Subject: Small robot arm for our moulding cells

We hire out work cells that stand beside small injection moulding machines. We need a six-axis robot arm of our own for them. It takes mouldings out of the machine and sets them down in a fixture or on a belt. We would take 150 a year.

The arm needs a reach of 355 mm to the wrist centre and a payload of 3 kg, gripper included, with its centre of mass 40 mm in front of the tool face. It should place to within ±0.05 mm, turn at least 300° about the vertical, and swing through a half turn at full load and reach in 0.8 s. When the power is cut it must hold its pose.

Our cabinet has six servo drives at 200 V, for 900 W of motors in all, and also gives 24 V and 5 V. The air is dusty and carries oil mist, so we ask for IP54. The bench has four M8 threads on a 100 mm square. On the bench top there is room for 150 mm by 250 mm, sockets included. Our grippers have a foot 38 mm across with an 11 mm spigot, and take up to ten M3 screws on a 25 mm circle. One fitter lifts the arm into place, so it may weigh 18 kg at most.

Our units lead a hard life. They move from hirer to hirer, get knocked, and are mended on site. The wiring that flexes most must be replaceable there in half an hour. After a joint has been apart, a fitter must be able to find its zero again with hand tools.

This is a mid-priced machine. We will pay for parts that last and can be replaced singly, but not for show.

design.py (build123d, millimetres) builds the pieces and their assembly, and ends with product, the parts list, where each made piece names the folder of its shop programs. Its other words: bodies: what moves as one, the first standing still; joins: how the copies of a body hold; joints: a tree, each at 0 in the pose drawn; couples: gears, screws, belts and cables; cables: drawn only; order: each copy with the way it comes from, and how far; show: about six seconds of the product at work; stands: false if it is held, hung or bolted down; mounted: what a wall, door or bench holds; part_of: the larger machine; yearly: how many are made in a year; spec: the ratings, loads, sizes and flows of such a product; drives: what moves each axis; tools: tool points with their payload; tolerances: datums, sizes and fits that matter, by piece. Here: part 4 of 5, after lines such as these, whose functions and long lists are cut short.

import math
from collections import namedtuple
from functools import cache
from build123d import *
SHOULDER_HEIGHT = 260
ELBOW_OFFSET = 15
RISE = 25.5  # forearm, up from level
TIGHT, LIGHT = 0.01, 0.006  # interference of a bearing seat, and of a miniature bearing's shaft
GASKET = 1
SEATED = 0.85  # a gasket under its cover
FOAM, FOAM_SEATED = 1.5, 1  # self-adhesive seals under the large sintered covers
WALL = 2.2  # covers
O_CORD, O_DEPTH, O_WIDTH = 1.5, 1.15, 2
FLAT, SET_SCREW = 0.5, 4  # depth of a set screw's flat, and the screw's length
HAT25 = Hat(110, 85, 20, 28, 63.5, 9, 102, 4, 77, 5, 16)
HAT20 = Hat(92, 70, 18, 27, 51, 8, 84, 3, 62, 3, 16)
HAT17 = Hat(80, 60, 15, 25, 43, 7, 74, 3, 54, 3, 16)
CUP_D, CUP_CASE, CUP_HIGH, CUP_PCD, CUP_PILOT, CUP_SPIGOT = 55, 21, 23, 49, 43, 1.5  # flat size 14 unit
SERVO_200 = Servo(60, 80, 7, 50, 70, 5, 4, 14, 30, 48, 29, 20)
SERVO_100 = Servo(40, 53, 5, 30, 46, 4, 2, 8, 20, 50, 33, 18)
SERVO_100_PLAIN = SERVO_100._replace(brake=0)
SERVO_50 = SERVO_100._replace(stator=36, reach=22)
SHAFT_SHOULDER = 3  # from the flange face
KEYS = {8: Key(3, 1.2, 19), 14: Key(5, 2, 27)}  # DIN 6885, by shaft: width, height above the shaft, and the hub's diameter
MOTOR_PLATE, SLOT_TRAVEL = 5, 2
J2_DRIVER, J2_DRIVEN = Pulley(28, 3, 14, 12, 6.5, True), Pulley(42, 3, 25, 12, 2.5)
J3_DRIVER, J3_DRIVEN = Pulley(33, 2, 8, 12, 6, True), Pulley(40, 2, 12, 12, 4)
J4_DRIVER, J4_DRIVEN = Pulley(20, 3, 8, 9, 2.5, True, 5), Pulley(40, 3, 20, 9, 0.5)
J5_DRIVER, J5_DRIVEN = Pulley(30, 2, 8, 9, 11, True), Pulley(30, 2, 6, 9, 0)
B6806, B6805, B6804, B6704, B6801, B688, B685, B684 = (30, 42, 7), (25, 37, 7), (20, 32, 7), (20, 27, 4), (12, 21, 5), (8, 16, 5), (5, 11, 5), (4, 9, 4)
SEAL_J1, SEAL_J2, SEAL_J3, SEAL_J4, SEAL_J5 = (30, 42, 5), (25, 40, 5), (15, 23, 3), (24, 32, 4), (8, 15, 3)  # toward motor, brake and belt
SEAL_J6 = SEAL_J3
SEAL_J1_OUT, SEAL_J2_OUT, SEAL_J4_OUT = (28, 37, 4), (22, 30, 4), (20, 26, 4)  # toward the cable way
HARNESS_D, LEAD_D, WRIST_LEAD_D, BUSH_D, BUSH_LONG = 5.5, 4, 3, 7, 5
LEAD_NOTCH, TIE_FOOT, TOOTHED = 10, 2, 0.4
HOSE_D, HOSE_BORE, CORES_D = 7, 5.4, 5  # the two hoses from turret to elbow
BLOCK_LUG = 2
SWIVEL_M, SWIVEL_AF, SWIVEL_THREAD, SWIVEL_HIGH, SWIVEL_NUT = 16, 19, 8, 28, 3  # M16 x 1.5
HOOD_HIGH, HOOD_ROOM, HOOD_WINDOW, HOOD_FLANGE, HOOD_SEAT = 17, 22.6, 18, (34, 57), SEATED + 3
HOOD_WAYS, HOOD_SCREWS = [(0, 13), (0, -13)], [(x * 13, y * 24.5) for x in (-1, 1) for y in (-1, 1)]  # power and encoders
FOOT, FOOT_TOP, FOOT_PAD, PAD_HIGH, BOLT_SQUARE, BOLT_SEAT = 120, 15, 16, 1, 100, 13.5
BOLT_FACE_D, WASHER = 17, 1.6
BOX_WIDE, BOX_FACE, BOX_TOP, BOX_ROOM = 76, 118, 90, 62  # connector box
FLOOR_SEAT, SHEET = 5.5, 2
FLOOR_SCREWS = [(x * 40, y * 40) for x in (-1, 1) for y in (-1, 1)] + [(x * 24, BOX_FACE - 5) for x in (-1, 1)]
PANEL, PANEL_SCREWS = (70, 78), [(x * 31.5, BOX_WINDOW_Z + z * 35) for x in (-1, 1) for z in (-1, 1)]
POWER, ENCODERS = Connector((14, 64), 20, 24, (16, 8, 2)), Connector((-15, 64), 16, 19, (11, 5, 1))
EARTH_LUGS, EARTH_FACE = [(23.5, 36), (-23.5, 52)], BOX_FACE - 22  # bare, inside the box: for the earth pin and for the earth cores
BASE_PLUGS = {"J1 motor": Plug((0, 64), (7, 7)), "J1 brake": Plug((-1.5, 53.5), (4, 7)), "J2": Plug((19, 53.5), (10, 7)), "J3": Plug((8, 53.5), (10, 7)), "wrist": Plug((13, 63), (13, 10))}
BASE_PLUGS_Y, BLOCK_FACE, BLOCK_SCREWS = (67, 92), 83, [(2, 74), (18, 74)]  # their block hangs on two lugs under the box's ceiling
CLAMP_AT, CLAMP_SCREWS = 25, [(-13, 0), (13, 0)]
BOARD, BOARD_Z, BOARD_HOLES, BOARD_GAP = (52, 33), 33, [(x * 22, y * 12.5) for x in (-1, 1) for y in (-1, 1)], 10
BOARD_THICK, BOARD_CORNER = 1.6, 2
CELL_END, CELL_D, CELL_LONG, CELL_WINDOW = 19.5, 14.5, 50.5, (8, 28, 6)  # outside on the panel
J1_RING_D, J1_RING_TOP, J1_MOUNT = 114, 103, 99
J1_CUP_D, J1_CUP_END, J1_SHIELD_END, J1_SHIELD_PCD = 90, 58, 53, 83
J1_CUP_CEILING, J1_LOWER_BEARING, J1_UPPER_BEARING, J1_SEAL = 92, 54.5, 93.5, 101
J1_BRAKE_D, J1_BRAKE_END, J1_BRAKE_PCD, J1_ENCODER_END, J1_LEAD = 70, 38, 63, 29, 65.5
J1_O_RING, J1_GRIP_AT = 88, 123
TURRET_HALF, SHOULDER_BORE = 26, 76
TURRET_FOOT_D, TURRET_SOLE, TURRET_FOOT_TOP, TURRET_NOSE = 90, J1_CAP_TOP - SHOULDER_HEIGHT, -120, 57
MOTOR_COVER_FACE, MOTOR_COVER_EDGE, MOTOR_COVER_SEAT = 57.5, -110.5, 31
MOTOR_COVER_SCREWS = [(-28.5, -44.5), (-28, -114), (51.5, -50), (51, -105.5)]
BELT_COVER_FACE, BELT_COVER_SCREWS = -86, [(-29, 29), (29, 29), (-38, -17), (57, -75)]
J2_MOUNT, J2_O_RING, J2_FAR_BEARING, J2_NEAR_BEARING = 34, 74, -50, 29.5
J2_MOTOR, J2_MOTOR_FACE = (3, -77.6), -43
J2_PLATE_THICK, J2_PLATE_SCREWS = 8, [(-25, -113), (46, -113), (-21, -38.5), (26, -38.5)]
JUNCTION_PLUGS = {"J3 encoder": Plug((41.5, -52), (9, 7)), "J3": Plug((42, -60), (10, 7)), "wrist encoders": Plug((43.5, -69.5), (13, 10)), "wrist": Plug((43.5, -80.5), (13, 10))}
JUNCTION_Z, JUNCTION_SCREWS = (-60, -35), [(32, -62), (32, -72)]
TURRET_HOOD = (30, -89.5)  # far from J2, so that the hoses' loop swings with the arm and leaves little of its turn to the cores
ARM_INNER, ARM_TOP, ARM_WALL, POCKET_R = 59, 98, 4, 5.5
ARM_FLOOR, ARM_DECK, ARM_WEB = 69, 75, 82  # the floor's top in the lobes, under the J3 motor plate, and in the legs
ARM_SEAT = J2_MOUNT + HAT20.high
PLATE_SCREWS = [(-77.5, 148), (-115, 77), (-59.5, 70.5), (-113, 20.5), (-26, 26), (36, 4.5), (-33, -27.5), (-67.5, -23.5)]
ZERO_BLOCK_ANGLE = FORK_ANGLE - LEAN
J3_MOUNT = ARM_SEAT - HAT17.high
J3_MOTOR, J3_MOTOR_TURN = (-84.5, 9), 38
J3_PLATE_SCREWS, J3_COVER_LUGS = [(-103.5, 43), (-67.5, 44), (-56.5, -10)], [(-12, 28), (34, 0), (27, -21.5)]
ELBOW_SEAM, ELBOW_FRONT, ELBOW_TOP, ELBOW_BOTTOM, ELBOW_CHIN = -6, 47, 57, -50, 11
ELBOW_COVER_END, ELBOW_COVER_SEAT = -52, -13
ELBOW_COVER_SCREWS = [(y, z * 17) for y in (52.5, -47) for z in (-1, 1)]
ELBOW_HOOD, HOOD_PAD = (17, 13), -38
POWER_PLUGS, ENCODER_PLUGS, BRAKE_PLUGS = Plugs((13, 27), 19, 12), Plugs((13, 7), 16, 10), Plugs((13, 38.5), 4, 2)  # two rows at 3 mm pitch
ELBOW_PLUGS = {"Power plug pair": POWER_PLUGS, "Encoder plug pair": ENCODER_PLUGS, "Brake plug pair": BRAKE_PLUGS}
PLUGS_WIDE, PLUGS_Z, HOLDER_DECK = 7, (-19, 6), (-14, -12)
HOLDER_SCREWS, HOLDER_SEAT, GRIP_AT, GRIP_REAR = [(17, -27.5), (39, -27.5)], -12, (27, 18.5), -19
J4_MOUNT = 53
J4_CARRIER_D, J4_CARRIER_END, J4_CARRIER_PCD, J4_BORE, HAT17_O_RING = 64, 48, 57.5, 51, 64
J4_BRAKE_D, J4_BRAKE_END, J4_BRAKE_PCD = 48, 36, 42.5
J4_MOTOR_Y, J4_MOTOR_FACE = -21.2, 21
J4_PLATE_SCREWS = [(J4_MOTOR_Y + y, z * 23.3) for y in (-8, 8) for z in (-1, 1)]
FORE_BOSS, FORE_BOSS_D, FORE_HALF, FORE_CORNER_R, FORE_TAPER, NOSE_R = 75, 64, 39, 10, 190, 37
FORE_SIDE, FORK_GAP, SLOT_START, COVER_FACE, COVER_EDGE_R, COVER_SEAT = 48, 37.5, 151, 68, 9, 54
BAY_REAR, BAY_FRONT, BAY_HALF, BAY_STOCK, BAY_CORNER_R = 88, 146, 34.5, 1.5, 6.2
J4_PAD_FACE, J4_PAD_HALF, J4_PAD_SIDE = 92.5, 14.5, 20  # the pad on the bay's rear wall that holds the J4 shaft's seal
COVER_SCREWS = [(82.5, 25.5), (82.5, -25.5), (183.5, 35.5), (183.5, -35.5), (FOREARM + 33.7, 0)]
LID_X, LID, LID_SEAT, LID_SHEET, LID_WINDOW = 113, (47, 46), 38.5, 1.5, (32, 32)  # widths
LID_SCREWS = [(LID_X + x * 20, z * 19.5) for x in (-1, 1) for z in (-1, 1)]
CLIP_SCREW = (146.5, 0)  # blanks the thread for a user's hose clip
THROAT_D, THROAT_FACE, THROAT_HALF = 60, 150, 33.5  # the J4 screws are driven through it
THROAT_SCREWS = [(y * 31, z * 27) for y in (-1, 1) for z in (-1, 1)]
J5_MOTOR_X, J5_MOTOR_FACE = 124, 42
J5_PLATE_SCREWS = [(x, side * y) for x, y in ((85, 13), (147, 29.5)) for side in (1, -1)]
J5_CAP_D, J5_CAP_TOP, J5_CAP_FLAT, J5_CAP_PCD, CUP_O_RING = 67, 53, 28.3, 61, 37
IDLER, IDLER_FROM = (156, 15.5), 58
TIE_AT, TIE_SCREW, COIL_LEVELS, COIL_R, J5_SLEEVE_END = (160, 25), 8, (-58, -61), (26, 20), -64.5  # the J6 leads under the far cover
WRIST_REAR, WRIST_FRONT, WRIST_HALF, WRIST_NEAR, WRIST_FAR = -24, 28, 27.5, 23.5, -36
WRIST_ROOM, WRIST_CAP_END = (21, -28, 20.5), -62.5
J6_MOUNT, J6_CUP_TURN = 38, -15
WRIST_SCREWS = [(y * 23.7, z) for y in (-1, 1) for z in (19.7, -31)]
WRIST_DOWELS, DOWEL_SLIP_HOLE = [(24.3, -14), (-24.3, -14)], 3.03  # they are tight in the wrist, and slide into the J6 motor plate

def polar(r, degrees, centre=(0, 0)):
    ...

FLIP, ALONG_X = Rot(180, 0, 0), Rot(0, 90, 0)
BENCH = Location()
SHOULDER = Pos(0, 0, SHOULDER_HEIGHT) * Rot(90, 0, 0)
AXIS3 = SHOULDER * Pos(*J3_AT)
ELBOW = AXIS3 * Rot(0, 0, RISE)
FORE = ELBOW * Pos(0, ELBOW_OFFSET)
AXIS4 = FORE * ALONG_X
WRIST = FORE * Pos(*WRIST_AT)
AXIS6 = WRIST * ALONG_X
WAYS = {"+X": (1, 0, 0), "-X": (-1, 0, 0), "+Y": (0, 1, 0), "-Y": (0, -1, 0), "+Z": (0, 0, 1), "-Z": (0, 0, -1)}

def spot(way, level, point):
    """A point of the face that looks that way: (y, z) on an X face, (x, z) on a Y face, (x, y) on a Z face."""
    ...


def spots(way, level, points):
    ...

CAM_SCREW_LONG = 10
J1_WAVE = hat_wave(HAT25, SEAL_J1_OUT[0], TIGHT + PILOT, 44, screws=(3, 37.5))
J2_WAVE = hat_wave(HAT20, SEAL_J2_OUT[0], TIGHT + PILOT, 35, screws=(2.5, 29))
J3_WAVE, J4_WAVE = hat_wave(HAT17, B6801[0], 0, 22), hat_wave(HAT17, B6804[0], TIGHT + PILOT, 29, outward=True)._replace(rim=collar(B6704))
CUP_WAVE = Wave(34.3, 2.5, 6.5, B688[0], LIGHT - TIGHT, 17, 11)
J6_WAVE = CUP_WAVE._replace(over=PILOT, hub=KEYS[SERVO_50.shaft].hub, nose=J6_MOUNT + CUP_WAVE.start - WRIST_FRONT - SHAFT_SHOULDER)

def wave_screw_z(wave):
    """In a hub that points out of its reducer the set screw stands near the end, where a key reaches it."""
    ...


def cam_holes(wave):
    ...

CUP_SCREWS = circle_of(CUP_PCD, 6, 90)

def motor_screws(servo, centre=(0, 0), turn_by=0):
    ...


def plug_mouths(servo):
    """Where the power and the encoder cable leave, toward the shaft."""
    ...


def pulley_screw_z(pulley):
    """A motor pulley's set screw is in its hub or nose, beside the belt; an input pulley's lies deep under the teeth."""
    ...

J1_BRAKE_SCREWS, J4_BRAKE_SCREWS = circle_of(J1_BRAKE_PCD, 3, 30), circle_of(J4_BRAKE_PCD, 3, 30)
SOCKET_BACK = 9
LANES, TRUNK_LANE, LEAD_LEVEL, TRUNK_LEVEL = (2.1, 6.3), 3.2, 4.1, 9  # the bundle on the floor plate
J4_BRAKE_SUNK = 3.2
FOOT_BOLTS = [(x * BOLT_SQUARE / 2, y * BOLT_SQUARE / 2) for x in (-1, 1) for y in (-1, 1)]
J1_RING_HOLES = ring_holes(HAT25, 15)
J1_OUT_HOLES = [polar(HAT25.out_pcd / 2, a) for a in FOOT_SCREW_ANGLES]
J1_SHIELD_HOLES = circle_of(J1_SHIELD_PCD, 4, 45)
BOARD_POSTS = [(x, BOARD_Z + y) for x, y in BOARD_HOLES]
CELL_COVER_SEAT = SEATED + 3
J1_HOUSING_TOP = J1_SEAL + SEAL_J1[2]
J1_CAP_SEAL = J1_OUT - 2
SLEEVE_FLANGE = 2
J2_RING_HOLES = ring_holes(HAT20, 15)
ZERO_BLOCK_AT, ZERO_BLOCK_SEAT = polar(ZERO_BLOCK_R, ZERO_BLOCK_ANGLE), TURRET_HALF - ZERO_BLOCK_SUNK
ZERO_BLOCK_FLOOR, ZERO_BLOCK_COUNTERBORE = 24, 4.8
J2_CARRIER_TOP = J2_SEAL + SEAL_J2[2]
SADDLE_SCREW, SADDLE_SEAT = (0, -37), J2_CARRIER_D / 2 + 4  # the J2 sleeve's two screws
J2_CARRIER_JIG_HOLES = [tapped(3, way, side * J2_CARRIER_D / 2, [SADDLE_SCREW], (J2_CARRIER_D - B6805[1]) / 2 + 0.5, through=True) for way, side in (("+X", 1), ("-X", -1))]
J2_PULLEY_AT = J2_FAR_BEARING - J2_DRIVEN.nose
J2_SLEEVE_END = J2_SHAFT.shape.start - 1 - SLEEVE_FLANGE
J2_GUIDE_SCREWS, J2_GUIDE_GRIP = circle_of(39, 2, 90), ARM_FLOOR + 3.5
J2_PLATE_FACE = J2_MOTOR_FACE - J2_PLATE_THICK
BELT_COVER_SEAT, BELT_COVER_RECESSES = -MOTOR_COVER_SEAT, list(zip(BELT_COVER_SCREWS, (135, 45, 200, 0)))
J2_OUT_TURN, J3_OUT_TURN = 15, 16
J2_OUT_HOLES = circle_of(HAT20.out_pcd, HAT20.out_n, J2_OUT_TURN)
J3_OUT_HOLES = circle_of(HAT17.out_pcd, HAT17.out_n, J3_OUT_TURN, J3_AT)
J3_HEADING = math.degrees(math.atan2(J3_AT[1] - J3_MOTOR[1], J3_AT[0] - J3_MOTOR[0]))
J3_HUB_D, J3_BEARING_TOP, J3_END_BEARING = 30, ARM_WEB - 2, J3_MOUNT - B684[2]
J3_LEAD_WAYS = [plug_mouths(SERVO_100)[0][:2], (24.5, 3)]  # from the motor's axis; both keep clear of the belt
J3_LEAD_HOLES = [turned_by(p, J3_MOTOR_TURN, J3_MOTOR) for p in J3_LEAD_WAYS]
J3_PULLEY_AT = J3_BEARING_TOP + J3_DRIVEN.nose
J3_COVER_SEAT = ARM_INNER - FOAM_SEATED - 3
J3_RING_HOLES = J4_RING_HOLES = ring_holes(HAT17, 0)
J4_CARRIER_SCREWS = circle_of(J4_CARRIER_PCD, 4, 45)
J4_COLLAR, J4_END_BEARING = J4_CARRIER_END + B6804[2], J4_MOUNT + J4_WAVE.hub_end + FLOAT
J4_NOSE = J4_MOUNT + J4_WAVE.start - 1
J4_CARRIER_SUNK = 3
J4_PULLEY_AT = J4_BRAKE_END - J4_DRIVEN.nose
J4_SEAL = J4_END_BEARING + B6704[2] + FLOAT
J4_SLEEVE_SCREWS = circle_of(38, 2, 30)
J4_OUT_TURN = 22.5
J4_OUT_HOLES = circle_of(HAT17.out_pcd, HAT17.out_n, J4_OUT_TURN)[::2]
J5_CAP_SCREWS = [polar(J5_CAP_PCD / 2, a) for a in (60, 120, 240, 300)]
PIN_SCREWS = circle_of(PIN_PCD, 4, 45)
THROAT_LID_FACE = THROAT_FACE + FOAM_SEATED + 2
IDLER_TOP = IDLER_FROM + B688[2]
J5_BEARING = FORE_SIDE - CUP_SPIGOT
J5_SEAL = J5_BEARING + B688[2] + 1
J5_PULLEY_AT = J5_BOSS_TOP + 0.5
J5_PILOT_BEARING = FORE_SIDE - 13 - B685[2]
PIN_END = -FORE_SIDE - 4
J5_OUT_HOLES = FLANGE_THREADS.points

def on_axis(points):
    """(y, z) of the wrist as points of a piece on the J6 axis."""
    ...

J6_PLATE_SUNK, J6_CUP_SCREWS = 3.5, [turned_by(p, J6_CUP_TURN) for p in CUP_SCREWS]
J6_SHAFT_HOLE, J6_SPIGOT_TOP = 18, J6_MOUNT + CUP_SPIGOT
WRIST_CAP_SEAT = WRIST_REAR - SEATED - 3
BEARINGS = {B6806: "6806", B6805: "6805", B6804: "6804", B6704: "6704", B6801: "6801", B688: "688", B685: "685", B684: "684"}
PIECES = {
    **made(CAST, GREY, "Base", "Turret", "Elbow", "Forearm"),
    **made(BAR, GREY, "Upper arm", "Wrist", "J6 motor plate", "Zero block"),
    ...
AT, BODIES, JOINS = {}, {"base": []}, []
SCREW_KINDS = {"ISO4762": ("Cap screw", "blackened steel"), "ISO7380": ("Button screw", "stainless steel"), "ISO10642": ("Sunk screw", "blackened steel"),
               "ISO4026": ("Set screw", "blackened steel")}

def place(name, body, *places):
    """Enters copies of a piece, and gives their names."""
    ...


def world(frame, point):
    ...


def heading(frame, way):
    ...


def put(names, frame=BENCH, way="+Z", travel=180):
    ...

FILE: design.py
def first(names):
    return {"put": names}


def group(name, steps, frame=BENCH, way="+Z", travel=250):
    return [{"group": name, "steps": steps}, put(["@" + name], frame, way, travel)]


def joined(a, b, how="press"):
    JOINS.append([a[0], b[0], how])
    return a


def screws(size, body, frame, way, level, points, bright=False):
    """A step: screws whose heads bear on that face."""
    kind, dimensions = size.split()
    title, finish = SCREW_KINDS[kind]
    name = f"{title} {dimensions}"
    PIECES[name] = {"bought": size, "finish": "stainless steel" if bright else finish}
    return put(place(name, body, *[frame * at for at in spots(way, level, points)]), frame, way, float(dimensions.split("x")[1]) + 40)


def earthing_screws(size, body, frame, way, level, points):
    """Steps: the screws of a painted plate. Two stand on toothed washers, which bite through the paint and earth it."""
    ends, raised = [points[0], points[-1]], level + TOOTHED * sum(WAYS[way])
    washers = place("Toothed washer M3", body, *[frame * at for at in spots(way, level, ends)])
    return [put(washers, frame, way, 40), screws(size, body, frame, way, raised, ends), screws(size, body, frame, way, level, points[1:-1])]


def set_screw(body, frame, tip, z):
    return screws(f"ISO4026 M3x{SET_SCREW}", body, frame, "+X", tip + SET_SCREW, [(0, z)])


def bearing(size, frame, z, outer_body, inner_body, kind="Bearing"):
    name = f"{kind} {BEARINGS[size]}"
    return place(f"{name} outer", outer_body, frame * Pos(0, 0, z)) + place(f"{name} inner", inner_body, frame * Pos(0, 0, z))


def seated(rings, housing, shaft, outer="press", inner="press"):
    """A bearing that is tight on both rings has C3 clearance. Its housing is warmed, so that no force goes through the balls,
    and wetted with retaining compound, which holds when the aluminium grows in service."""
    joined(rings[:1], housing, outer)
    joined(rings[1:], shaft, inner)
    return rings


def lip_seal(size, housing, body, frame, way, mouth):
    """A step: a seal pressed in flush with its seat's mouth, open toward the grease, which lies that way."""
    at = frame * Pos(0, 0, mouth) * (FLIP if way == "+Z" else Location())
    return put(joined(place(f"Shaft seal {size[0]}", body, at), housing), frame, way)


def o_ring(d, body, frame, z):
    """A step: an O-ring into its groove in the face at z, which looks along +z."""
    return put(place(f"O-ring {d}", body, frame * Pos(0, 0, z - O_DEPTH / 2)), frame)


def hat_reducer(joint, hat, frame, ring_body, ring_turn, out_body, out_turn):
    ring = frame * Rot(0, 0, ring_turn)
    return place(f"{joint} bearing ring", ring_body, ring) + place(f"{joint} flexspline", ring_body, ring) + place(f"{joint} circular spline", out_body, frame * Rot(0, 0, out_turn))


def bonded_hub(name, body, frame, way, shaft, shaft_d, z):
    """Steps: a hub bonded on its shaft against a shoulder, and its set screw on the flat."""
    return [put(joined(place(name, body, frame), shaft, "glue"), frame, way), set_screw(body, frame, shaft_d / 2 - FLAT, z)]


def keyed_hub(name, body, frame, shaft_d, z):
    """Steps: a hub on a motor's key against the shoulder, and its set screw on the key."""
    return [put(place(name, body, frame), frame), set_screw(body, frame, shaft_d / 2 + KEYS[shaft_d].high, z)]


def wave_generator(name, wave, body, frame, way, shaft, fit=TIGHT):
    """Steps: a cam against its shaft's shoulder, pressed on if its bore is the smaller, and its set screw on the flat."""
    cam = place(name, body, frame)
    return [put(joined(cam, shaft) if wave.over < fit else cam, frame, way), set_screw(body, frame, (wave.bore + fit) / 2 - FLAT, wave_screw_z(wave))]


def cam_hub_on(joint, wave, body, frame, shaft):
    return bonded_hub(f"{joint} cam hub", body, frame, "+Z", shaft, wave.bore + TIGHT, wave_screw_z(wave))


def screwed_cam(joint, wave, body, frame):
    """Steps: a cam into the open end of its flexspline, and its screws into the hub."""
    holes = cam_holes(wave)
    return [put(place(f"{joint} wave generator", body, frame), frame), screws(f"ISO4762 M{wave.screws[0]}x{CAM_SCREW_LONG}", body, frame, "+Z", wave.end - holes.counter[1], holes.points)]


def grip(name, holder, body, frame, way="+Z"):
    return put(joined(place(name, body, frame), holder), frame, way, 60)


def input_pulley(joint, pulley, frame, shaft, fit=TIGHT):
    return bonded_hub(f"{joint} input pulley", f"{joint} input", frame, "+Z", shaft, pulley.bore + fit, pulley_screw_z(pulley))


def servo_on(name, servo, body, joint, frame, pulley=None, head="ISO4762", length=None):
    """Steps: a motor, with its pulley on, against its plate, and its screws."""
    parts, rotor = [p for p in ("motor", "brake", "encoder") if p != "brake" or servo.brake], f"{joint} rotor"
    names = [n for p in parts for n in place(f"{name} {p}", body, frame)] + place(f"{name} rotor", rotor, frame)
    steps = [put(names, frame, "-Z")]
    if pulley:
        hub = keyed_hub(f"{joint} motor pulley", rotor, frame * Pos(0, 0, SHAFT_SHOULDER + pulley.nose), servo.shaft, pulley_screw_z(pulley))
        steps = group(f"{joint} servo", [first(names), *hub], frame, "-Z")
    return [*steps, screws(f"{head} M{servo.m}x{length or servo.flange + MOTOR_PLATE}", body, frame, "-Z", -servo.flange, motor_screws(servo))]


def belt_on(name, body, frame):
    # The belt is looped over the motor pulley, slid onto the flangeless input pulley, and tensioned in the plate's slots; its bending is left off
    return {"put": place(name, body, frame), "in_place": "wound"}


def on_face(way, level):
    """The frame of a flat piece whose sketch is in a face's coordinates."""
    return Location({"X": Plane.YZ.offset(level), "Y": Plane.XZ.offset(-level)}[way])


def covered(gasket, cover, body, frame, way, level, size, seat_level, points, bright=False, more=()):
    """Steps: a cover with its gasket on the face at that level, and the screws. A foam gasket is first stuck to the cover's rim, on the bench."""
    foam = PIECES[gasket]["material"] == "foam"
    at = level if way[0] == "+" else level - (FOAM if foam else GASKET)
    sheet, lid = frame * (on_face("X", at) if way[1] == "X" else Pos(0, 0, at)), place(cover, body, frame)
    if foam:
        stuck = [put(joined(place(name, body, sheet), lid, "glue"), frame, tuple(-v for v in WAYS[way]), 30) for name in (gasket, *more)]
        steps = group(lid[0].lower(), [first(lid), *stuck], frame, way)
    else:
        steps = [put(place(gasket, body, sheet), frame, way), put(lid, frame, way)]
    return [*steps, screws(size, body, frame, way, seat_level, points, bright)]


def hose_hood(body, size):
    """Steps: a hood with its swivels, whose tails grip the cores, on its gasket."""
    frame = HOOD_FRAMES[body]
    steps = [first(place("Hose hood", body, frame))]
    for name, at in swivels(body).items():
        fixed = place("Swivel body", body, at)
        steps += [put(place("Swivel nut", body, at * Pos(0, 0, -WALL - SWIVEL_NUT)), frame, "-Z", 40), put(fixed + place("Swivel cap", name, at), frame),
                  grip("Core grip", fixed, body, at * Pos(0, 0, -SWIVEL_THREAD), "-Z")]
    return [put(place("Hood gasket", body, frame), frame), *group(f"{body} hood", steps, frame), screws(size, body, frame, "+Z", HOOD_SEAT, HOOD_SCREWS)]


def swivels(body):
    """The power and the encoder swivel on a link's hood."""
    return {f"{body} {use} swivel": HOOD_FRAMES[body] * Pos(*way, HOOD_HIGH) for use, way in zip(("power", "encoder"), HOOD_WAYS)}


HOOD_FRAMES = {"turret": SHOULDER * Pos(*TURRET_HOOD, BELT_COVER_FACE) * FLIP, "elbow": ELBOW * Pos(*ELBOW_HOOD, HOOD_PAD) * Rot(0, 180, 0)}
FLOOR_TOP, PANEL_FACE = FLOOR_SEAT - SEATED, BOX_FACE + SEATED + SHEET
PANEL_FRAME = on_face("Y", PANEL_FACE)
BOARD_FRAME = PANEL_FRAME * Pos(0, BOARD_Z, BOARD_GAP)
J2_MOTOR_FRAME = SHOULDER * Pos(*J2_MOTOR, J2_MOTOR_FACE) * FLIP
J3_MOTOR_FRAME = SHOULDER * Pos(*J3_MOTOR, ARM_DECK) * Rot(0, 0, J3_MOTOR_TURN)
J4_MOTOR_FRAME = AXIS4 * Pos(0, J4_MOTOR_Y - ELBOW_OFFSET, J4_MOTOR_FACE) * Rot(0, 0, 90)
J5_MOTOR_FRAME = FORE * Pos(J5_MOTOR_X, 0, J5_MOTOR_FACE) * Rot(0, 0, 90)
J6_MOTOR_FRAME = AXIS6 * Pos(0, 0, WRIST_FRONT)
EARTH_FRAMES = [on_face("Y", EARTH_FACE + 0.5) * Pos(*lug) * Rot(0, 180, 0) for lug in EARTH_LUGS]
CELL_FRAME = PANEL_FRAME * Pos(0, BOARD_Z) * FLIP


def assemble_j1():
    mount = Pos(0, 0, J1_MOUNT)
    housing, shield, shaft = place("J1 motor housing", "base", BENCH), place("J1 end shield", "base", BENCH), place("J1 shaft", "J1 rotor", BENCH)
    cap, sleeve, turret = place("J1 output cap", "turret", BENCH), place("J1 sleeve", "turret", BENCH), place("Turret", "turret", SHOULDER)
    return [
        first(place("Base", "base", BENCH)),
        *group("J1 motor", [
            first(housing),
            put(joined(place("J1 stator", "base", BENCH), housing, "glue"), way="-Z"),
            put(joined(place("Lead bush", "base", *spots("+Y", J1_CUP_D / 2 - BUSH_LONG + 0.5, [(0, J1_LEAD)])), housing), way="+Y"),
            put(seated(bearing(B6806, BENCH, J1_UPPER_BEARING, "base", "J1 rotor"), housing, shaft)),
            *group("J1 rotor", [
                first(shaft),
                put(joined(place("J1 magnet ring", "J1 rotor", BENCH), shaft, "glue"), way="-Z"),
                put(seated(bearing(B6806, BENCH, J1_LOWER_BEARING, "base", "J1 rotor"), shield, shaft), way="-Z"),
                put(joined(shield, housing), way="-Z"),
            ], way="-Z"),
            screws("ISO4762 M3x10", "base", BENCH, "-Z", J1_SHIELD_END, J1_SHIELD_HOLES),
            put(place("J1 brake", "base", BENCH) + joined(place("J1 brake disc", "J1 rotor", BENCH), shaft, "glue"), way="-Z"),
            put(place("J1 encoder", "base", BENCH) + joined(place("J1 code disc", "J1 rotor", BENCH), shaft, "glue"), way="-Z"),
            screws("ISO4762 M3x25", "base", BENCH, "-Z", J1_BRAKE_END - 3, J1_BRAKE_SCREWS),
            lip_seal(SEAL_J1, housing, "base", BENCH, "+Z", J1_HOUSING_TOP),
            *cam_hub_on("J1", J1_WAVE, "J1 rotor", mount, shaft),
        ]),
        o_ring(J1_O_RING, "base", BENCH, J1_MOUNT),
        put(hat_reducer("J1", HAT25, mount, "base", 15, "turret", 0)),
        *screwed_cam("J1", J1_WAVE, "J1 rotor", mount),
        # Here and on the other axes the reducer's screws are tightened crosswise while the input turns slowly, so that the splines centre on the cam
        screws("ISO4762 M4x35", "base", mount, "+Z", HAT25.ring, J1_RING_HOLES),
        *group("J1 output", [first(cap), lip_seal(SEAL_J1_OUT, cap, "turret", BENCH, "-Z", J1_CAP_SEAL)]),
        put(joined(sleeve, cap, "glue")),
        grip("J1 grip", sleeve, "turret", Pos(0, 0, J1_GRIP_AT)),
        put(turret),
        screws("ISO4762 M5x20", "turret", SHOULDER, "+Y", TURRET_FOOT_TOP, J1_OUT_HOLES),
        *[put(joined(place("Foot seal", "turret", SHOULDER * Rot(0, side, 0) * on_face("Y", TURRET_FOOT_TOP + FOAM)), turret, "glue"), travel=20) for side in (0, 180)],
    ]


def assemble_j2():
    mount, belt = SHOULDER * Pos(0, 0, J2_MOUNT), SHOULDER * Pos(0, 0, J2_PULLEY_AT)
    carrier, shaft = place("J2 carrier", "turret", SHOULDER), place("J2 shaft", "J2 input", SHOULDER)
    fork = SHOULDER * Pos(*ZERO_BLOCK_AT, ZERO_BLOCK_SEAT) * Rot(0, 0, ZERO_BLOCK_ANGLE)
    return [
        *group("J2 input", [
            first(carrier),
            *group("J2 shaft", [
                first(shaft),
                put(seated(bearing(B6805, SHOULDER, J2_FAR_BEARING, "turret", "J2 input"), carrier, shaft), SHOULDER, "-Z"),
                put(seated(bearing(B6805, SHOULDER, J2_NEAR_BEARING, "turret", "J2 input"), carrier, shaft), SHOULDER),
            ], SHOULDER),
            lip_seal(SEAL_J2, carrier, "turret", SHOULDER, "+Z", J2_CARRIER_TOP),
            *input_pulley("J2", J2_DRIVEN, belt * FLIP, shaft),
            *cam_hub_on("J2", J2_WAVE, "J2 input", mount, shaft),
        ], SHOULDER),
        o_ring(J2_O_RING, "turret", SHOULDER, J2_MOUNT),
        put(hat_reducer("J2", HAT20, mount, "turret", 15, "upper arm", J2_OUT_TURN), SHOULDER),
        *screwed_cam("J2", J2_WAVE, "J2 input", mount),
        screws("ISO4762 M3x35", "turret", mount, "+Z", HAT20.ring, J2_RING_HOLES),
        put(place("Zero block", "turret", fork), fork),
        screws("ISO4762 M2.5x30", "turret", fork, "+Z", ZERO_BLOCK_FLOOR, [(0, 0)]),
        *group("J2 drive", [
            first(place("J2 motor plate", "turret", SHOULDER)),
            *servo_on("J2", SERVO_200, "turret", "J2", J2_MOTOR_FRAME, J2_DRIVER, length=16),
        ], SHOULDER, "-Z"),
        screws("ISO4762 M4x35", "turret", SHOULDER, "-Z", J2_PLATE_FACE, J2_PLATE_SCREWS),
        belt_on("J2 belt", "turret", belt * Pos(0, 0, -J2_DRIVEN.wide)),
        put(place("Harness junction", "turret", SHOULDER), SHOULDER, "-Z"),
        screws("ISO4762 M3x8", "turret", SHOULDER, "-Z", J2_PLATE_FACE - BLOCK_LUG, JUNCTION_SCREWS),
        put(joined(place("Ring seal", "turret", SHOULDER), carrier, "glue"), SHOULDER),
        *covered("Motor cover gasket", "J2 motor cover", "turret", SHOULDER, "+Z", TURRET_HALF, "ISO7380 M3x10", MOTOR_COVER_SEAT, MOTOR_COVER_SCREWS, more=["Motor cover strip"]),
    ]


def assemble_upper_arm():
    arm, axis = place("Upper arm", "upper arm", SHOULDER), AXIS3 * Rot(0, 0, J3_HEADING + 180)
    shaft, sleeve, guide = place("J3 shaft", "J3 input", axis), place("J2 sleeve", "turret", SHOULDER), place("J2 lead guide", "upper arm", SHOULDER)
    end_rings = bearing(B684, axis, J3_END_BEARING, "elbow", "J3 input")  # its outer ring slides into the elbow's ear
    joined(end_rings[1:], shaft)
    return [
        *group("upper arm", [
            first(arm),
            lip_seal(SEAL_J2_OUT, arm, "upper arm", SHOULDER, "-Z", ARM_SEAT),
            *group("J3 shaft", [first(shaft), put(seated(bearing(B6801, axis, J3_BEARING_TOP - B6801[2], "upper arm", "J3 input"), arm, shaft), axis)], axis, "-Z"),
            lip_seal(SEAL_J3, arm, "upper arm", axis, "-Z", ARM_SEAT),
            *input_pulley("J3", J3_DRIVEN, axis * Pos(0, 0, J3_PULLEY_AT), shaft),
            *wave_generator("J3 wave generator", J3_WAVE, "J3 input", axis * Pos(0, 0, J3_MOUNT), "-Z", shaft),
            put(end_rings, axis, "-Z"),
            put(joined(place("J2 bush", "upper arm", SHOULDER * Pos(0, 0, ARM_FLOOR)), arm), SHOULDER),
        ], SHOULDER),
        screws("ISO4762 M3x16", "upper arm", SHOULDER, "+Z", ARM_FLOOR, J2_OUT_HOLES),
        put(sleeve, SHOULDER, "-Z"),
        *[screws("ISO7380 M3x8", "turret", SHOULDER, row.way, math.copysign(SADDLE_SEAT, row.level), row.points) for row in J2_CARRIER_JIG_HOLES],
        grip("J2 grip", sleeve, "turret", SHOULDER * Pos(0, 0, J2_SLEEVE_END), "-Z"),
        put(guide, SHOULDER),
        screws("ISO4762 M3x8", "upper arm", SHOULDER, "+Z", J2_GUIDE_GRIP, J2_GUIDE_SCREWS),
        grip("J2 grip", guide, "upper arm", SHOULDER * Pos(0, 0, J2_GUIDE_GRIP)),
    ]


def assemble_elbow():
    mount3, mount4 = ELBOW * Pos(0, 0, J3_MOUNT), AXIS4 * Pos(0, 0, J4_MOUNT)
    elbow, carrier, shaft = place("Elbow", "elbow", ELBOW), place("J4 carrier", "elbow", AXIS4), place("J4 shaft", "J4 input", AXIS4)
    plate = place("J3 motor plate", "upper arm", SHOULDER * Pos(0, 0, ARM_DECK))
    holder, belt = place("Plug holder", "elbow", ELBOW), place("J4 belt", "elbow", AXIS4 * Pos(0, 0, J4_PULLEY_AT - J4_DRIVEN.wide))
    end_rings = bearing(B6704, AXIS4, J4_END_BEARING, "forearm", "J4 input")  # its outer ring slides into the forearm
    joined(end_rings[1:], shaft)
    return [
        *group("elbow", [
            first(elbow),
            *group("J4 input", [
                first(carrier),
                put(seated(bearing(B6804, AXIS4, J4_CARRIER_END, "elbow", "J4 input"), carrier, shaft), AXIS4, "-Z"),
                put(shaft, AXIS4),
                lip_seal(SEAL_J4, carrier, "elbow", AXIS4, "+Z", J4_NOSE),
                put(place("J4 brake", "elbow", AXIS4) + joined(place("J4 brake disc", "J4 input", AXIS4), shaft, "glue"), AXIS4, "-Z"),
                screws("ISO4762 M2.5x12", "elbow", AXIS4, "-Z", J4_BRAKE_END + J4_BRAKE_SUNK, J4_BRAKE_SCREWS),
                *input_pulley("J4", J4_DRIVEN, AXIS4 * Pos(0, 0, J4_PULLEY_AT) * FLIP, shaft),
            ], AXIS4),
            screws("ISO4762 M2.5x6", "elbow", AXIS4, "+Z", J4_MOUNT - J4_CARRIER_SUNK, J4_CARRIER_SCREWS),
            o_ring(HAT17_O_RING, "elbow", AXIS4, J4_MOUNT),
            put(hat_reducer("J4", HAT17, mount4, "elbow", 0, "forearm", J4_OUT_TURN), AXIS4),
            *wave_generator("J4 wave generator", J4_WAVE, "J4 input", mount4, "+Z", shaft),
            put(end_rings, AXIS4),
            screws("ISO4762 M3x22", "elbow", mount4, "+Z", HAT17.ring, J4_RING_HOLES),
            *group("J4 drive", [
                first(place("J4 motor plate", "elbow", J4_MOTOR_FRAME * Rot(0, 0, -90))),
                *servo_on("J4", SERVO_100_PLAIN, "elbow", "J4", J4_MOTOR_FRAME, J4_DRIVER),
                # The belt goes in with the motor, and slides onto the input pulley; it is tensioned once the forearm carries the shaft's end
                {"put": belt, "path": [heading(ELBOW, (0, J4_MOTOR_Y - ELBOW_OFFSET, 0)), heading(ELBOW, (40, 0, 0))]},
            ], AXIS4, "-Z"),
            screws("ISO4762 M3x10", "elbow", ELBOW, "-X", J4_MOTOR_FACE, J4_PLATE_SCREWS),
            o_ring(HAT17_O_RING, "elbow", ELBOW, J3_MOUNT),
            put(hat_reducer("J3", HAT17, mount3, "elbow", 0, "upper arm", J3_OUT_TURN - RISE), ELBOW),
            screws("ISO4762 M3x20", "elbow", mount3, "+Z", HAT17.ring, J3_RING_HOLES),
            {"group": "plug holder", "steps": [
                first(holder),
                *[put(joined(place(name, "elbow", ELBOW * Pos(*plugs.at)), holder, "snap"), ELBOW) for name, plugs in ELBOW_PLUGS.items()],
                grip("J4 grip", holder, "elbow", ELBOW * Pos(GRIP_REAR, *GRIP_AT) * ALONG_X, "-Z"),
            ]},
            {"put": ["@plug holder"], "path": [heading(ELBOW, (0, 2, 0)), heading(ELBOW, (-90, 0, 0))]},  # over the J4 motor's plugs
            screws("ISO4762 M2.5x12", "elbow", ELBOW, "-X", HOLDER_SEAT, HOLDER_SCREWS),
        ], ELBOW, "-Z"),
        screws("ISO4762 M3x16", "upper arm", SHOULDER, "+Z", ARM_FLOOR, J3_OUT_HOLES),
        *group("J3 drive", [
            first(plate),
            *[put(joined(place("Lead bush", "upper arm", SHOULDER * Pos(*p, ARM_DECK)), plate), SHOULDER) for p in J3_LEAD_HOLES],
            *servo_on("J3", SERVO_100, "upper arm", "J3", J3_MOTOR_FRAME, J3_DRIVER, "ISO7380"),
        ], SHOULDER),
        screws("ISO7380 M4x10", "upper arm", SHOULDER, "+Z", ARM_DECK + MOTOR_PLATE, J3_PLATE_SCREWS),
        belt_on("J3 belt", "upper arm", SHOULDER * Pos(0, 0, J3_PULLEY_AT)),
    ]


def assemble_forearm():
    forearm, sleeve, lid = place("Forearm", "forearm", FORE), place("J4 sleeve", "forearm", AXIS4), place("Throat lid", "forearm", FORE)
    return [
        *group("forearm", [first(forearm), lip_seal(SEAL_J4_OUT, forearm, "forearm", AXIS4, "-Z", J4_SEAL)], AXIS4),
        screws("ISO4762 M3x16", "forearm", AXIS4, "+Z", BAY_REAR, J4_OUT_HOLES),
        put(sleeve, AXIS4, travel=250),
        screws("ISO4762 M3x6", "forearm", AXIS4, "+Z", J4_PAD_FACE + SLEEVE_FLANGE, J4_SLEEVE_SCREWS),
        grip("J4 grip", sleeve, "forearm", AXIS4 * Pos(0, 0, BAY_REAR - 2 - BUSH_LONG)),
        *group("throat lid", [first(lid), put(joined(place("Throat seal", "forearm", AXIS4 * Pos(0, 0, THROAT_FACE)), lid, "glue"), AXIS4, "-Z")], AXIS4),
        screws("ISO7380 M3x8", "forearm", FORE, "+X", THROAT_LID_FACE, THROAT_SCREWS),
        screws("ISO7380 M3x4", "forearm", FORE, "+Y", FORE_HALF, [CLIP_SCREW]),
    ]

def assemble_wrist():
    mount5, mount6 = WRIST * Pos(0, 0, FORE_SIDE) * FLIP, AXIS6 * Pos(0, 0, J6_MOUNT)
    wrist, cap, shaft, pin = place("Wrist", "wrist", WRIST), place("J5 cap", "forearm", WRIST), place("J5 shaft", "J5 input", WRIST), place("Wrist pin", "forearm", WRIST)
    output5, idler = place("Wrist reducer output", "wrist", mount5), FORE * Pos(*IDLER)
    idler_pin, idler_rings = place("Idler pin", "forearm", idler), bearing(B688, idler, IDLER_FROM, "J5 idler", "forearm")
    joined(idler_rings[1:], idler_pin, "glue")
    flange, plate = place("Wrist reducer output", "flange", mount6), place("J6 motor plate", "wrist", AXIS6)
    tie = FORE * Pos(*TIE_AT, -FORE_SIDE) * FLIP * Rot(0, 0, 90)
    far_rings = seated(bearing(B6805, WRIST, WRIST_FAR, "wrist", "forearm", "Sealed bearing"), wrist, pin, inner="glue")
    dowels = place("Dowel", "wrist", *[WRIST * at for at in spots("+X", WRIST_FRONT - 5.5, WRIST_DOWELS)])
    JOINS.extend([dowel, wrist[0], "press"] for dowel in dowels)
    return [
        *group("wrist", [
            first(wrist),
            put(dowels, AXIS6),
            *covered("Wrist gasket", "Wrist cap", "wrist", AXIS6, "-Z", WRIST_REAR, "ISO4762 M3x10", WRIST_CAP_SEAT, on_axis(WRIST_SCREWS)),
        ], AXIS6),
        *group("J5 unit", [
            first(cap),
            put(seated(bearing(B688, WRIST, J5_BEARING, "forearm", "J5 input"), cap, shaft, "glue"), mount5),
            put(shaft, mount5),
            put(joined(place(f"Shaft seal {SEAL_J5[0]}", "forearm", WRIST * Pos(0, 0, J5_SEAL)), cap), WRIST),
            *input_pulley("J5", J5_DRIVEN, WRIST * Pos(0, 0, J5_PULLEY_AT), shaft, LIGHT),
            *wave_generator("Wrist wave generator", CUP_WAVE, "J5 input", mount5, "+Z", shaft, LIGHT),
            o_ring(CUP_O_RING, "forearm", mount5, CUP_SPIGOT),
            put(place("Wrist reducer housing", "forearm", mount5) + output5, mount5),
            screws("ISO4762 M3x25", "forearm", mount5, "+Z", CUP_CASE, CUP_SCREWS),
            put(seated(bearing(B685, WRIST, J5_PILOT_BEARING, "wrist", "J5 input"), output5, shaft, "glue"), mount5),
        ], WRIST),
        screws("ISO4762 M3x10", "forearm", WRIST, "+Z", J5_CAP_TOP, J5_CAP_SCREWS),
        screws("ISO10642 M3x10", "wrist", WRIST, "-Z", WRIST_ROOM[2], J5_OUT_HOLES),
        put(far_rings, WRIST, "-Z"),
        put(pin, WRIST, "-Z"),
        screws("ISO4762 M3x10", "forearm", WRIST, "-Z", PIN_END, PIN_SCREWS),
        {"put": joined(place("J5 sleeve", "wrist", WRIST), wrist, "glue"), "path": [heading(WRIST, (0, 0, WRIST_ROOM[1] - J5_SLEEVE_END + 2)), heading(WRIST, (100, 0, 0))]},
        put(place("Coil tie", "forearm", tie), tie),
        screws("ISO4762 M3x8", "forearm", tie, "+Z", TIE_FOOT, [(TIE_SCREW, 0)]),
        # The J6 motor goes in with its leads plugged, and draws them after it
        *group("J6 drive", [
            first(plate),
            lip_seal(SEAL_J6, plate, "wrist", AXIS6, "+Z", J6_SPIGOT_TOP),
            *servo_on("Wrist", SERVO_50, "wrist", "J6", J6_MOTOR_FRAME),
            *keyed_hub("J6 wave generator", "J6 rotor", mount6, SERVO_50.shaft, wave_screw_z(J6_WAVE)),
        ], AXIS6),
        screws("ISO4762 M3x12", "wrist", AXIS6, "+Z", J6_MOUNT - J6_PLATE_SUNK, on_axis(WRIST_SCREWS)),
        o_ring(CUP_O_RING, "wrist", mount6, CUP_SPIGOT),
        put(place("Wrist reducer housing", "wrist", mount6 * Rot(0, 0, J6_CUP_TURN)) + flange, AXIS6),
        screws("ISO4762 M3x30", "wrist", mount6, "+Z", CUP_CASE, J6_CUP_SCREWS),
        put(joined(place("Flange cap", "flange", mount6 * Pos(0, 0, CUP_HIGH - 10)), flange), AXIS6),
        *group("J5 drive", [
            first(place("J5 motor plate", "forearm", FORE * Pos(0, 0, J5_MOTOR_FACE))),
            *servo_on("Wrist", SERVO_50, "forearm", "J5", J5_MOTOR_FRAME, J5_DRIVER),
        ], FORE),
        screws("ISO4762 M3x10", "forearm", FORE, "+Z", J5_MOTOR_FACE + MOTOR_PLATE, J5_PLATE_SCREWS),
        *group("idler", [first(idler_pin), put(idler_rings, FORE)], FORE),
        screws("ISO7380 M3x20", "forearm", FORE, "+Z", IDLER_TOP, [IDLER]),
        belt_on("J5 belt", "forearm", FORE * Pos(0, 0, J5_PULLEY_AT)),
    ]


def assemble_covers():
    belt_cover, inserts = place("J2 belt cover", "turret", SHOULDER), place("Insert", "turret", *[HOOD_FRAMES["turret"] * Pos(*p) for p in HOOD_SCREWS])
    JOINS.extend([insert, belt_cover[0], "press"] for insert in inserts)
    j3_cover, lid_top = J3_MOTOR_FRAME * Pos(0, 0, -ARM_DECK), LID_SEAT + SEATED + LID_SHEET
    return [
        *[step for side in (FORE, FORE * FLIP) for step in covered("Forearm gasket", "Forearm cover", "forearm", side, "+Z", FORE_SIDE, "ISO7380 M3x12", COVER_SEAT, COVER_SCREWS)],
        put(place("Lid gasket", "forearm", FORE * on_face("Y", LID_SEAT + GASKET)), FORE, "+Y"),
        put(place("Forearm lid", "forearm", FORE * on_face("Y", lid_top)), FORE, "+Y"),
        *earthing_screws("ISO7380 M3x8", "forearm", FORE, "+Y", lid_top, LID_SCREWS),
        *hose_hood("elbow", "ISO7380 M3x10"),
        *covered("Elbow gasket", "Elbow cover", "elbow", ELBOW, "-X", ELBOW_SEAM, "ISO4762 M2.5x12", ELBOW_COVER_SEAT, ELBOW_COVER_SCREWS),
        *covered("J3 cover gasket", "J3 motor cover", "upper arm", j3_cover, "-Z", ARM_INNER, "ISO7380 M3x8", J3_COVER_SEAT, J3_COVER_LUGS),
        put(place("Arm gasket", "upper arm", SHOULDER * Pos(0, 0, ARM_TOP)), SHOULDER),
        put(place("Side plate", "upper arm", SHOULDER * Pos(0, 0, ARM_TOP + SEATED)), SHOULDER),
        *earthing_screws("ISO7380 M3x8", "upper arm", SHOULDER, "+Z", ARM_TOP + SEATED + SHEET, PLATE_SCREWS),
        *group("belt cover", [
            first(belt_cover),
            put(inserts, SHOULDER, "-Z", 20),
            put(joined(place("Belt cover gasket", "turret", SHOULDER * Pos(0, 0, -TURRET_HALF - FOAM)), belt_cover, "glue"), SHOULDER, travel=30),
        ], SHOULDER, "-Z"),
        screws("ISO7380 M3x10", "turret", SHOULDER, "-Z", BELT_COVER_SEAT, BELT_COVER_SCREWS),
        *hose_hood("turret", "ISO7380 M3x8"),
    ]


def assemble_connections():
    plate, cell_cover, clamp = place("Connector panel", "base", PANEL_FRAME), place("Cell cover", "base", CELL_FRAME), Pos(0, CLAMP_AT, FLOOR_TOP)
    standoffs = place("Board standoff", "base", *[PANEL_FRAME * Pos(*p) for p in BOARD_POSTS])
    JOINS.extend([post, plate[0], "press"] for post in standoffs)
    sockets = [("Power socket", PANEL_FRAME * Pos(*POWER.at)), ("Encoder socket", PANEL_FRAME * Pos(*ENCODERS.at))]
    return [
        put(place("Base plug block", "base", BENCH), way="+Y"),
        screws("ISO4762 M3x8", "base", BENCH, "+Y", BLOCK_FACE + BLOCK_LUG, BLOCK_SCREWS),
        *[step for lug in EARTH_FRAMES for step in (
            put(place("Toothed washer", "base", lug * Pos(0, 0, -0.5)), way="+Y"),
            put(place("Earth terminal", "base", lug), way="+Y"),
            screws("ISO7380 M4x8", "base", lug, "+Z", 0.8, [(0, 0)]),
        )],
        put(place("Panel gasket", "base", on_face("Y", BOX_FACE + GASKET)), way="+Y"),
        *group("connector panel", [
            first(plate),
            put(standoffs, way="+Y"),
            *[put(place(name, "base", at * FLIP), way="+Y") for name, at in sockets],
            *[put(place(f"{name} nut", "base", at * Pos(0, 0, SHEET) * Rot(0, 0, 30)), way="-Y") for name, at in sockets],
            put(place("Encoder board", "base", BOARD_FRAME), way="-Y"),
            screws("ISO4762 M3x6", "base", BOARD_FRAME, "+Z", BOARD_THICK, BOARD_HOLES),
        ], way="+Y"),
        *earthing_screws("ISO7380 M3x8", "base", BENCH, "+Y", PANEL_FACE, PANEL_SCREWS),
        put(place("Cell gasket", "base", CELL_FRAME), way="+Y"),
        *group("cell", [first(cell_cover), put(joined(place("Backup cell", "base", CELL_FRAME * Pos(CELL_END - CELL_LONG / 2, 0, CELL_D / 2) * ALONG_X), cell_cover, "snap"), way="-Y")], way="+Y"),
        screws("ISO7380 M3x8", "base", CELL_FRAME, "+Z", CELL_COVER_SEAT, BOARD_HOLES),
        put(place("Floor gasket", "base", Pos(0, 0, FLOOR_SEAT - GASKET)), way="-Z"),
        *group("floor", [
            first(place("Floor plate", "base", Pos(0, 0, FLOOR_TOP - SHEET))),
            put(place("Harness clamp", "base", clamp)),
            screws("ISO7380 M3x8", "base", clamp, "-Z", -SHEET, CLAMP_SCREWS),
            put(place("Nut M3", "base", *[clamp * Pos(*p, TIE_FOOT) * Rot(0, 0, 30) for p in CLAMP_SCREWS]), travel=40),
        ], way="-Z"),
        *earthing_screws("ISO7380 M3x8", "base", BENCH, "-Z", FLOOR_TOP - SHEET, FLOOR_SCREWS),
        *[{"put": place(name, "base", Pos(x, y, z)), "path": [[0, 0, 35], [4 * x, 4 * y, 0]]}
          for x, y in FOOT_BOLTS for name, z in (("Foot washer", BOLT_SEAT), ("Foot bolt", BOLT_SEAT + WASHER))],
    ]


ORDER = [*assemble_j1(), *assemble_j2(), *assemble_upper_arm(), *assemble_elbow(), *assemble_forearm(), *assemble_wrist(), *assemble_covers(), *assemble_connections()]


# ---------------------------------------------------------------- cables: two run outside from turret to elbow

BEND = 3.1  # radius, in diameters
HOSE_LINES = [((-38, 36), (-49, 51)), ((-30, 39.5), (-47, 65.5))]  # where the power and the encoder hose cross the crook of the upper arm
LOOP_APEX = (240, 228)  # how far their loops stand from the arm's middle
UNDER_LOW, UNDER_HIGH, CHANNEL_X = -116.7, -111.5, 40  # two layers under the J2 motor, and the way up in front of it
IN_J1_GRIP = {"J2": (4.8, -1.7), "J3": (2, -4.4), "wrist": (2.7, 2.6)}  # where each power cable lies in the bundle; its encoder's lies opposite in x

# The encoder board's plugs: to the panel socket, J1, J2, J3, J4 to J6, and on its back the cell
BOARD_PLUGS = {"socket": (1, 11), "J1": (8, 2), "J2": (-18, 2), "J3": (-5, 2), "wrist": (2, -11), "cell": (23, 0)}


def cable(d, *runs, finish="black rubber"):
    """Each run is a body and the corners that the cable rounds on it; between two runs it is free to twist and swing."""
    through = []
    for body, corners in runs:
        points = [Vector(p) for p in corners]
        ways = [(b - a).normalized() for a, b in zip(points, points[1:])]
        stations = [(points[0], ways[0])]
        for corner, before, after in zip(points[1:], ways, ways[1:]):
            tangent = BEND * d * math.tan(math.radians(before.get_angle(after)) / 2)
            stations += [(corner - before * tangent, before), (corner + after * tangent, after)]
        stations.append((points[-1], ways[-1]))
        stations = [s for s, following in zip(stations, stations[1:]) if (following[0] - s[0]).length > 0.6] + stations[-1:]
        through += [[body, [round(v, 2) for v in at], [round(v, 4) for v in way]] for at, way in stations]
    return {"d": d, "finish": finish, "through": through}


def within(frame, *points):
    return [world(frame, p) for p in points]


def into_plug(frame, servo, which, straight):
    """A lead's last corner and its end in a motor's power (0) or encoder (1) plug."""
    x, y, z = plug_mouths(servo)[which]
    return within(frame, (x, y, z + straight), (x, y, z))


def jog(start, end, way):
    """The corners of an S between two ends that both head that way."""
    start, end, way = Vector(start), Vector(end), Vector(way)
    lead = (end - start).length ** 2 / (end - start).dot(way) / 4
    return [tuple(p) for p in (start, start + way * lead, end - way * lead, end)]


def from_socket(kind, x, z, straight):
    """A lead's start on the back of a panel socket, and its first corner."""
    u, v = kind.at
    return within(PANEL_FRAME, (u + x, v + z, SOCKET_BACK), (u + x, v + z, SOCKET_BACK + straight))


def pigtail(d, name, x, z):
    """From the power socket to a plug pair in the base's block."""
    return cable(d, ("base", jog(from_socket(POWER, x, z, 0)[0], spot("+Y", BASE_PLUGS_Y[1], BASE_PLUGS[name].at), WAYS["-Y"])))


def from_block(name, straight):
    return [spot("-Y", BASE_PLUGS_Y[0] - along, BASE_PLUGS[name].at) for along in (0, straight)]


def at_junction(name, *levels):
    return within(SHOULDER, *[(*JUNCTION_PLUGS[name].at, z) for z in levels])


def from_board(plug_name, straight):
    return within(BOARD_FRAME, (*BOARD_PLUGS[plug_name], BOARD_THICK), (*BOARD_PLUGS[plug_name], BOARD_THICK + straight))


def from_plugs(x, y, level):
    """A lead's start on a plug pair in the elbow, and its first corner."""
    return within(ELBOW, (x, y, PLUGS_Z[1]), (x, y, level))


def cell_wire(side, finish):
    """From the cell's end to its pin of the plug on the board's back, which stands out through the panel's window."""
    x = BOARD_PLUGS["cell"][0]
    return cable(1, ("base", within(CELL_FRAME, (CELL_END, side, CELL_D / 2), (x, side, CELL_D / 2), (x, side, -BOARD_GAP))), finish=finish)


def up_j1(name, which, start, x, low, high):
    """Two runs: through the clamp into the J1 sleeve, and from the grip at its top under the J2 motor. The bundle is untwisted at J1's zero."""
    z, (u, v) = FLOOR_TOP + low, IN_J1_GRIP[name]
    x, u = (-x, -u) if which else (x, u)
    base = [*start, (x, CLAMP_AT + 8, z), (x, v, z), (x, v, J1_ENCODER_END + 3)]
    return ("base", base), within(SHOULDER, (-v, J1_GRIP_AT - SHOULDER_HEIGHT, -u), (-v, high, -u))


def j2_lead(which, start, corners):
    below, above = up_j1("J2", which, start, LANES[1], LEAD_LEVEL, UNDER_LOW)
    return cable(LEAD_D, below, ("turret", [*above, *within(SHOULDER, *corners), *into_plug(J2_MOTOR_FRAME, SERVO_200, which, 15)]))


def j3_leads(which, start, corners):
    """To the junction in the turret, and from there between the grips of J2 to the motor."""
    below, above = up_j1("J3", which, start, LANES[0], LEAD_LEVEL, UNDER_LOW)
    name, side, level = ("J3", "J3 encoder")[which], LEAD_D / 2 * (1 - 2 * which), J2_SLEEVE_END - BEND * LEAD_D
    far, near = polar(side, 218), polar(side, 250)
    into_sleeve = [*at_junction(name, JUNCTION_Z[0], level), *within(SHOULDER, (*far, level), (*far, J2_SLEEVE_END + BUSH_LONG))]
    beside_motor = within(J3_MOTOR_FRAME, (*J3_LEAD_WAYS[which], 17), (*J3_LEAD_WAYS[which], -12))
    in_arm = [*within(SHOULDER, (*near, J2_GUIDE_GRIP), (*near, ARM_DECK + 17)), *beside_motor, *into_plug(J3_MOTOR_FRAME, SERVO_100, which, 15)]
    rising = [*above, *within(SHOULDER, *corners), *at_junction(name, corners[-1][2], JUNCTION_Z[1])]
    return cable(LEAD_D, below, ("turret", rising)), cable(LEAD_D, ("turret", into_sleeve), ("upper arm", in_arm))


def trunk(which, start):
    """Power (0) or encoders (1) for J4 to J6: to the junction in the turret; the cores from there to their plug pair in the elbow; and their hose."""
    below, above = up_j1("wrist", which, start, TRUNK_LANE, TRUNK_LEVEL, UNDER_HIGH)
    name, lane, outward = ("wrist", "wrist encoders")[which], TRUNK_LANE * (2 * which - 1), heading(SHOULDER, "-Z")
    rising = [*above, world(SHOULDER, (CHANNEL_X, UNDER_HIGH, lane)), *at_junction(name, (-8, 1)[which], JUNCTION_Z[1])]
    (tail, held, tip), (far_tail, far_held, far_tip) = [within(list(swivels(body).values())[which], *[(0, 0, z) for z in (-SWIVEL_THREAD, SWIVEL_HIGH - 10, SWIVEL_HIGH)]) for body in HOOD_FRAMES]
    loop = ("upper arm", within(SHOULDER, *[(*p, -LOOP_APEX[which]) for p in HOSE_LINES[which]]))
    leaving = jog(*at_junction(name, JUNCTION_Z[0]), tail, outward)[:3]
    arriving = jog(world(ELBOW, (*(POWER_PLUGS, ENCODER_PLUGS)[which].at, PLUGS_Z[0])), far_tail, outward)[2::-1]
    return (cable(HARNESS_D, below, ("turret", rising)),
            cable(CORES_D, ("turret", [*leaving, tip]), loop, ("elbow", [far_tip, *arriving])),
            cable(HOSE_D, ("turret", [held, tip]), loop, ("elbow", [far_tip, far_held])))


def brake_jumper():
    """The J4 brake's two cores, from the power hose's plug to a plug of their own."""
    ends, level = [(POWER_PLUGS.at[0] + 7.5, POWER_PLUGS.at[1] - 1.5), BRAKE_PLUGS.at], PLUGS_Z[0] - 6.5
    return cable(2, ("elbow", within(ELBOW, (*ends[0], PLUGS_Z[0]), (*ends[0], level), (*ends[1], level), (*ends[1], PLUGS_Z[0]))))


def through_j4(which, up):
    """A wrist lead's run from its plug through the elbow's grip and a U onto J4's axis, and the start of its run in the forearm."""
    r, side = WRIST_LEAD_D / 2, 1 - 2 * which
    y, z, apex = GRIP_AT[0] + r * up, GRIP_AT[1] - r * side, GRIP_REAR - 13 + r * side
    start = [*from_plugs(13.5 + 1.7 * up, ENCODER_PLUGS.at[1], z), world(ELBOW, (1.5 + 0.8 * up, y, z))] if which else from_plugs(6, y, z)
    elbow = [*start, world(ELBOW, (apex, y, z)), *within(FORE, (apex, r * up, r * side), (GRIP_REAR, r * up, r * side))]
    return ("elbow", elbow), within(FORE, (BAY_REAR - 4, r * up, r * side), (BAY_REAR + 11 - r * up * side, r * up, r * side))


def j5_lead(which, corners):
    elbow, forearm = through_j4(which, 1)
    return cable(WRIST_LEAD_D, elbow, ("forearm", [*forearm, *within(FORE, *corners), *into_plug(J5_MOTOR_FRAME, SERVO_50, which, 13 + 12 * which)]))


def j6_lead(which, riser, corners):
    """Goes from the tie in a coil of one and a half turns, which J5 winds and unwinds, and through the J5 sleeve to the motor."""
    elbow, forearm = through_j4(which, -1)
    level, gap, y = COIL_LEVELS[which], -plug_mouths(SERVO_50)[0][0], 1.6 - 3.2 * which
    (x, lane), (outer, inner) = TIE_AT, COIL_R
    coil = [polar(outer + (inner - outer) * k / 11, 67.5 - 45 * k) for k in range(12)]
    coil = within(WRIST, *[(*p, level) for p in (*coil, (-14.5, y - 20), (-14.5, y), (7.5, y))])
    along = within(FORE, (BAY_REAR + 11, -5 - 4 * which, level), (x - 12, lane, level), (x + 12, lane, level))
    inside = [*within(WRIST, *[(*p, gap) for p in (riser, *corners)]), *into_plug(J6_MOTOR_FRAME, SERVO_50, which, 17)]
    return cable(WRIST_LEAD_D, elbow, ("forearm", [*forearm, *along, *coil[:5]]), ("wrist", [*coil[7:], *inside]))


LEAD_Z, TRUNK_Z = FLOOR_TOP + LEAD_LEVEL, FLOOR_TOP + TRUNK_LEVEL
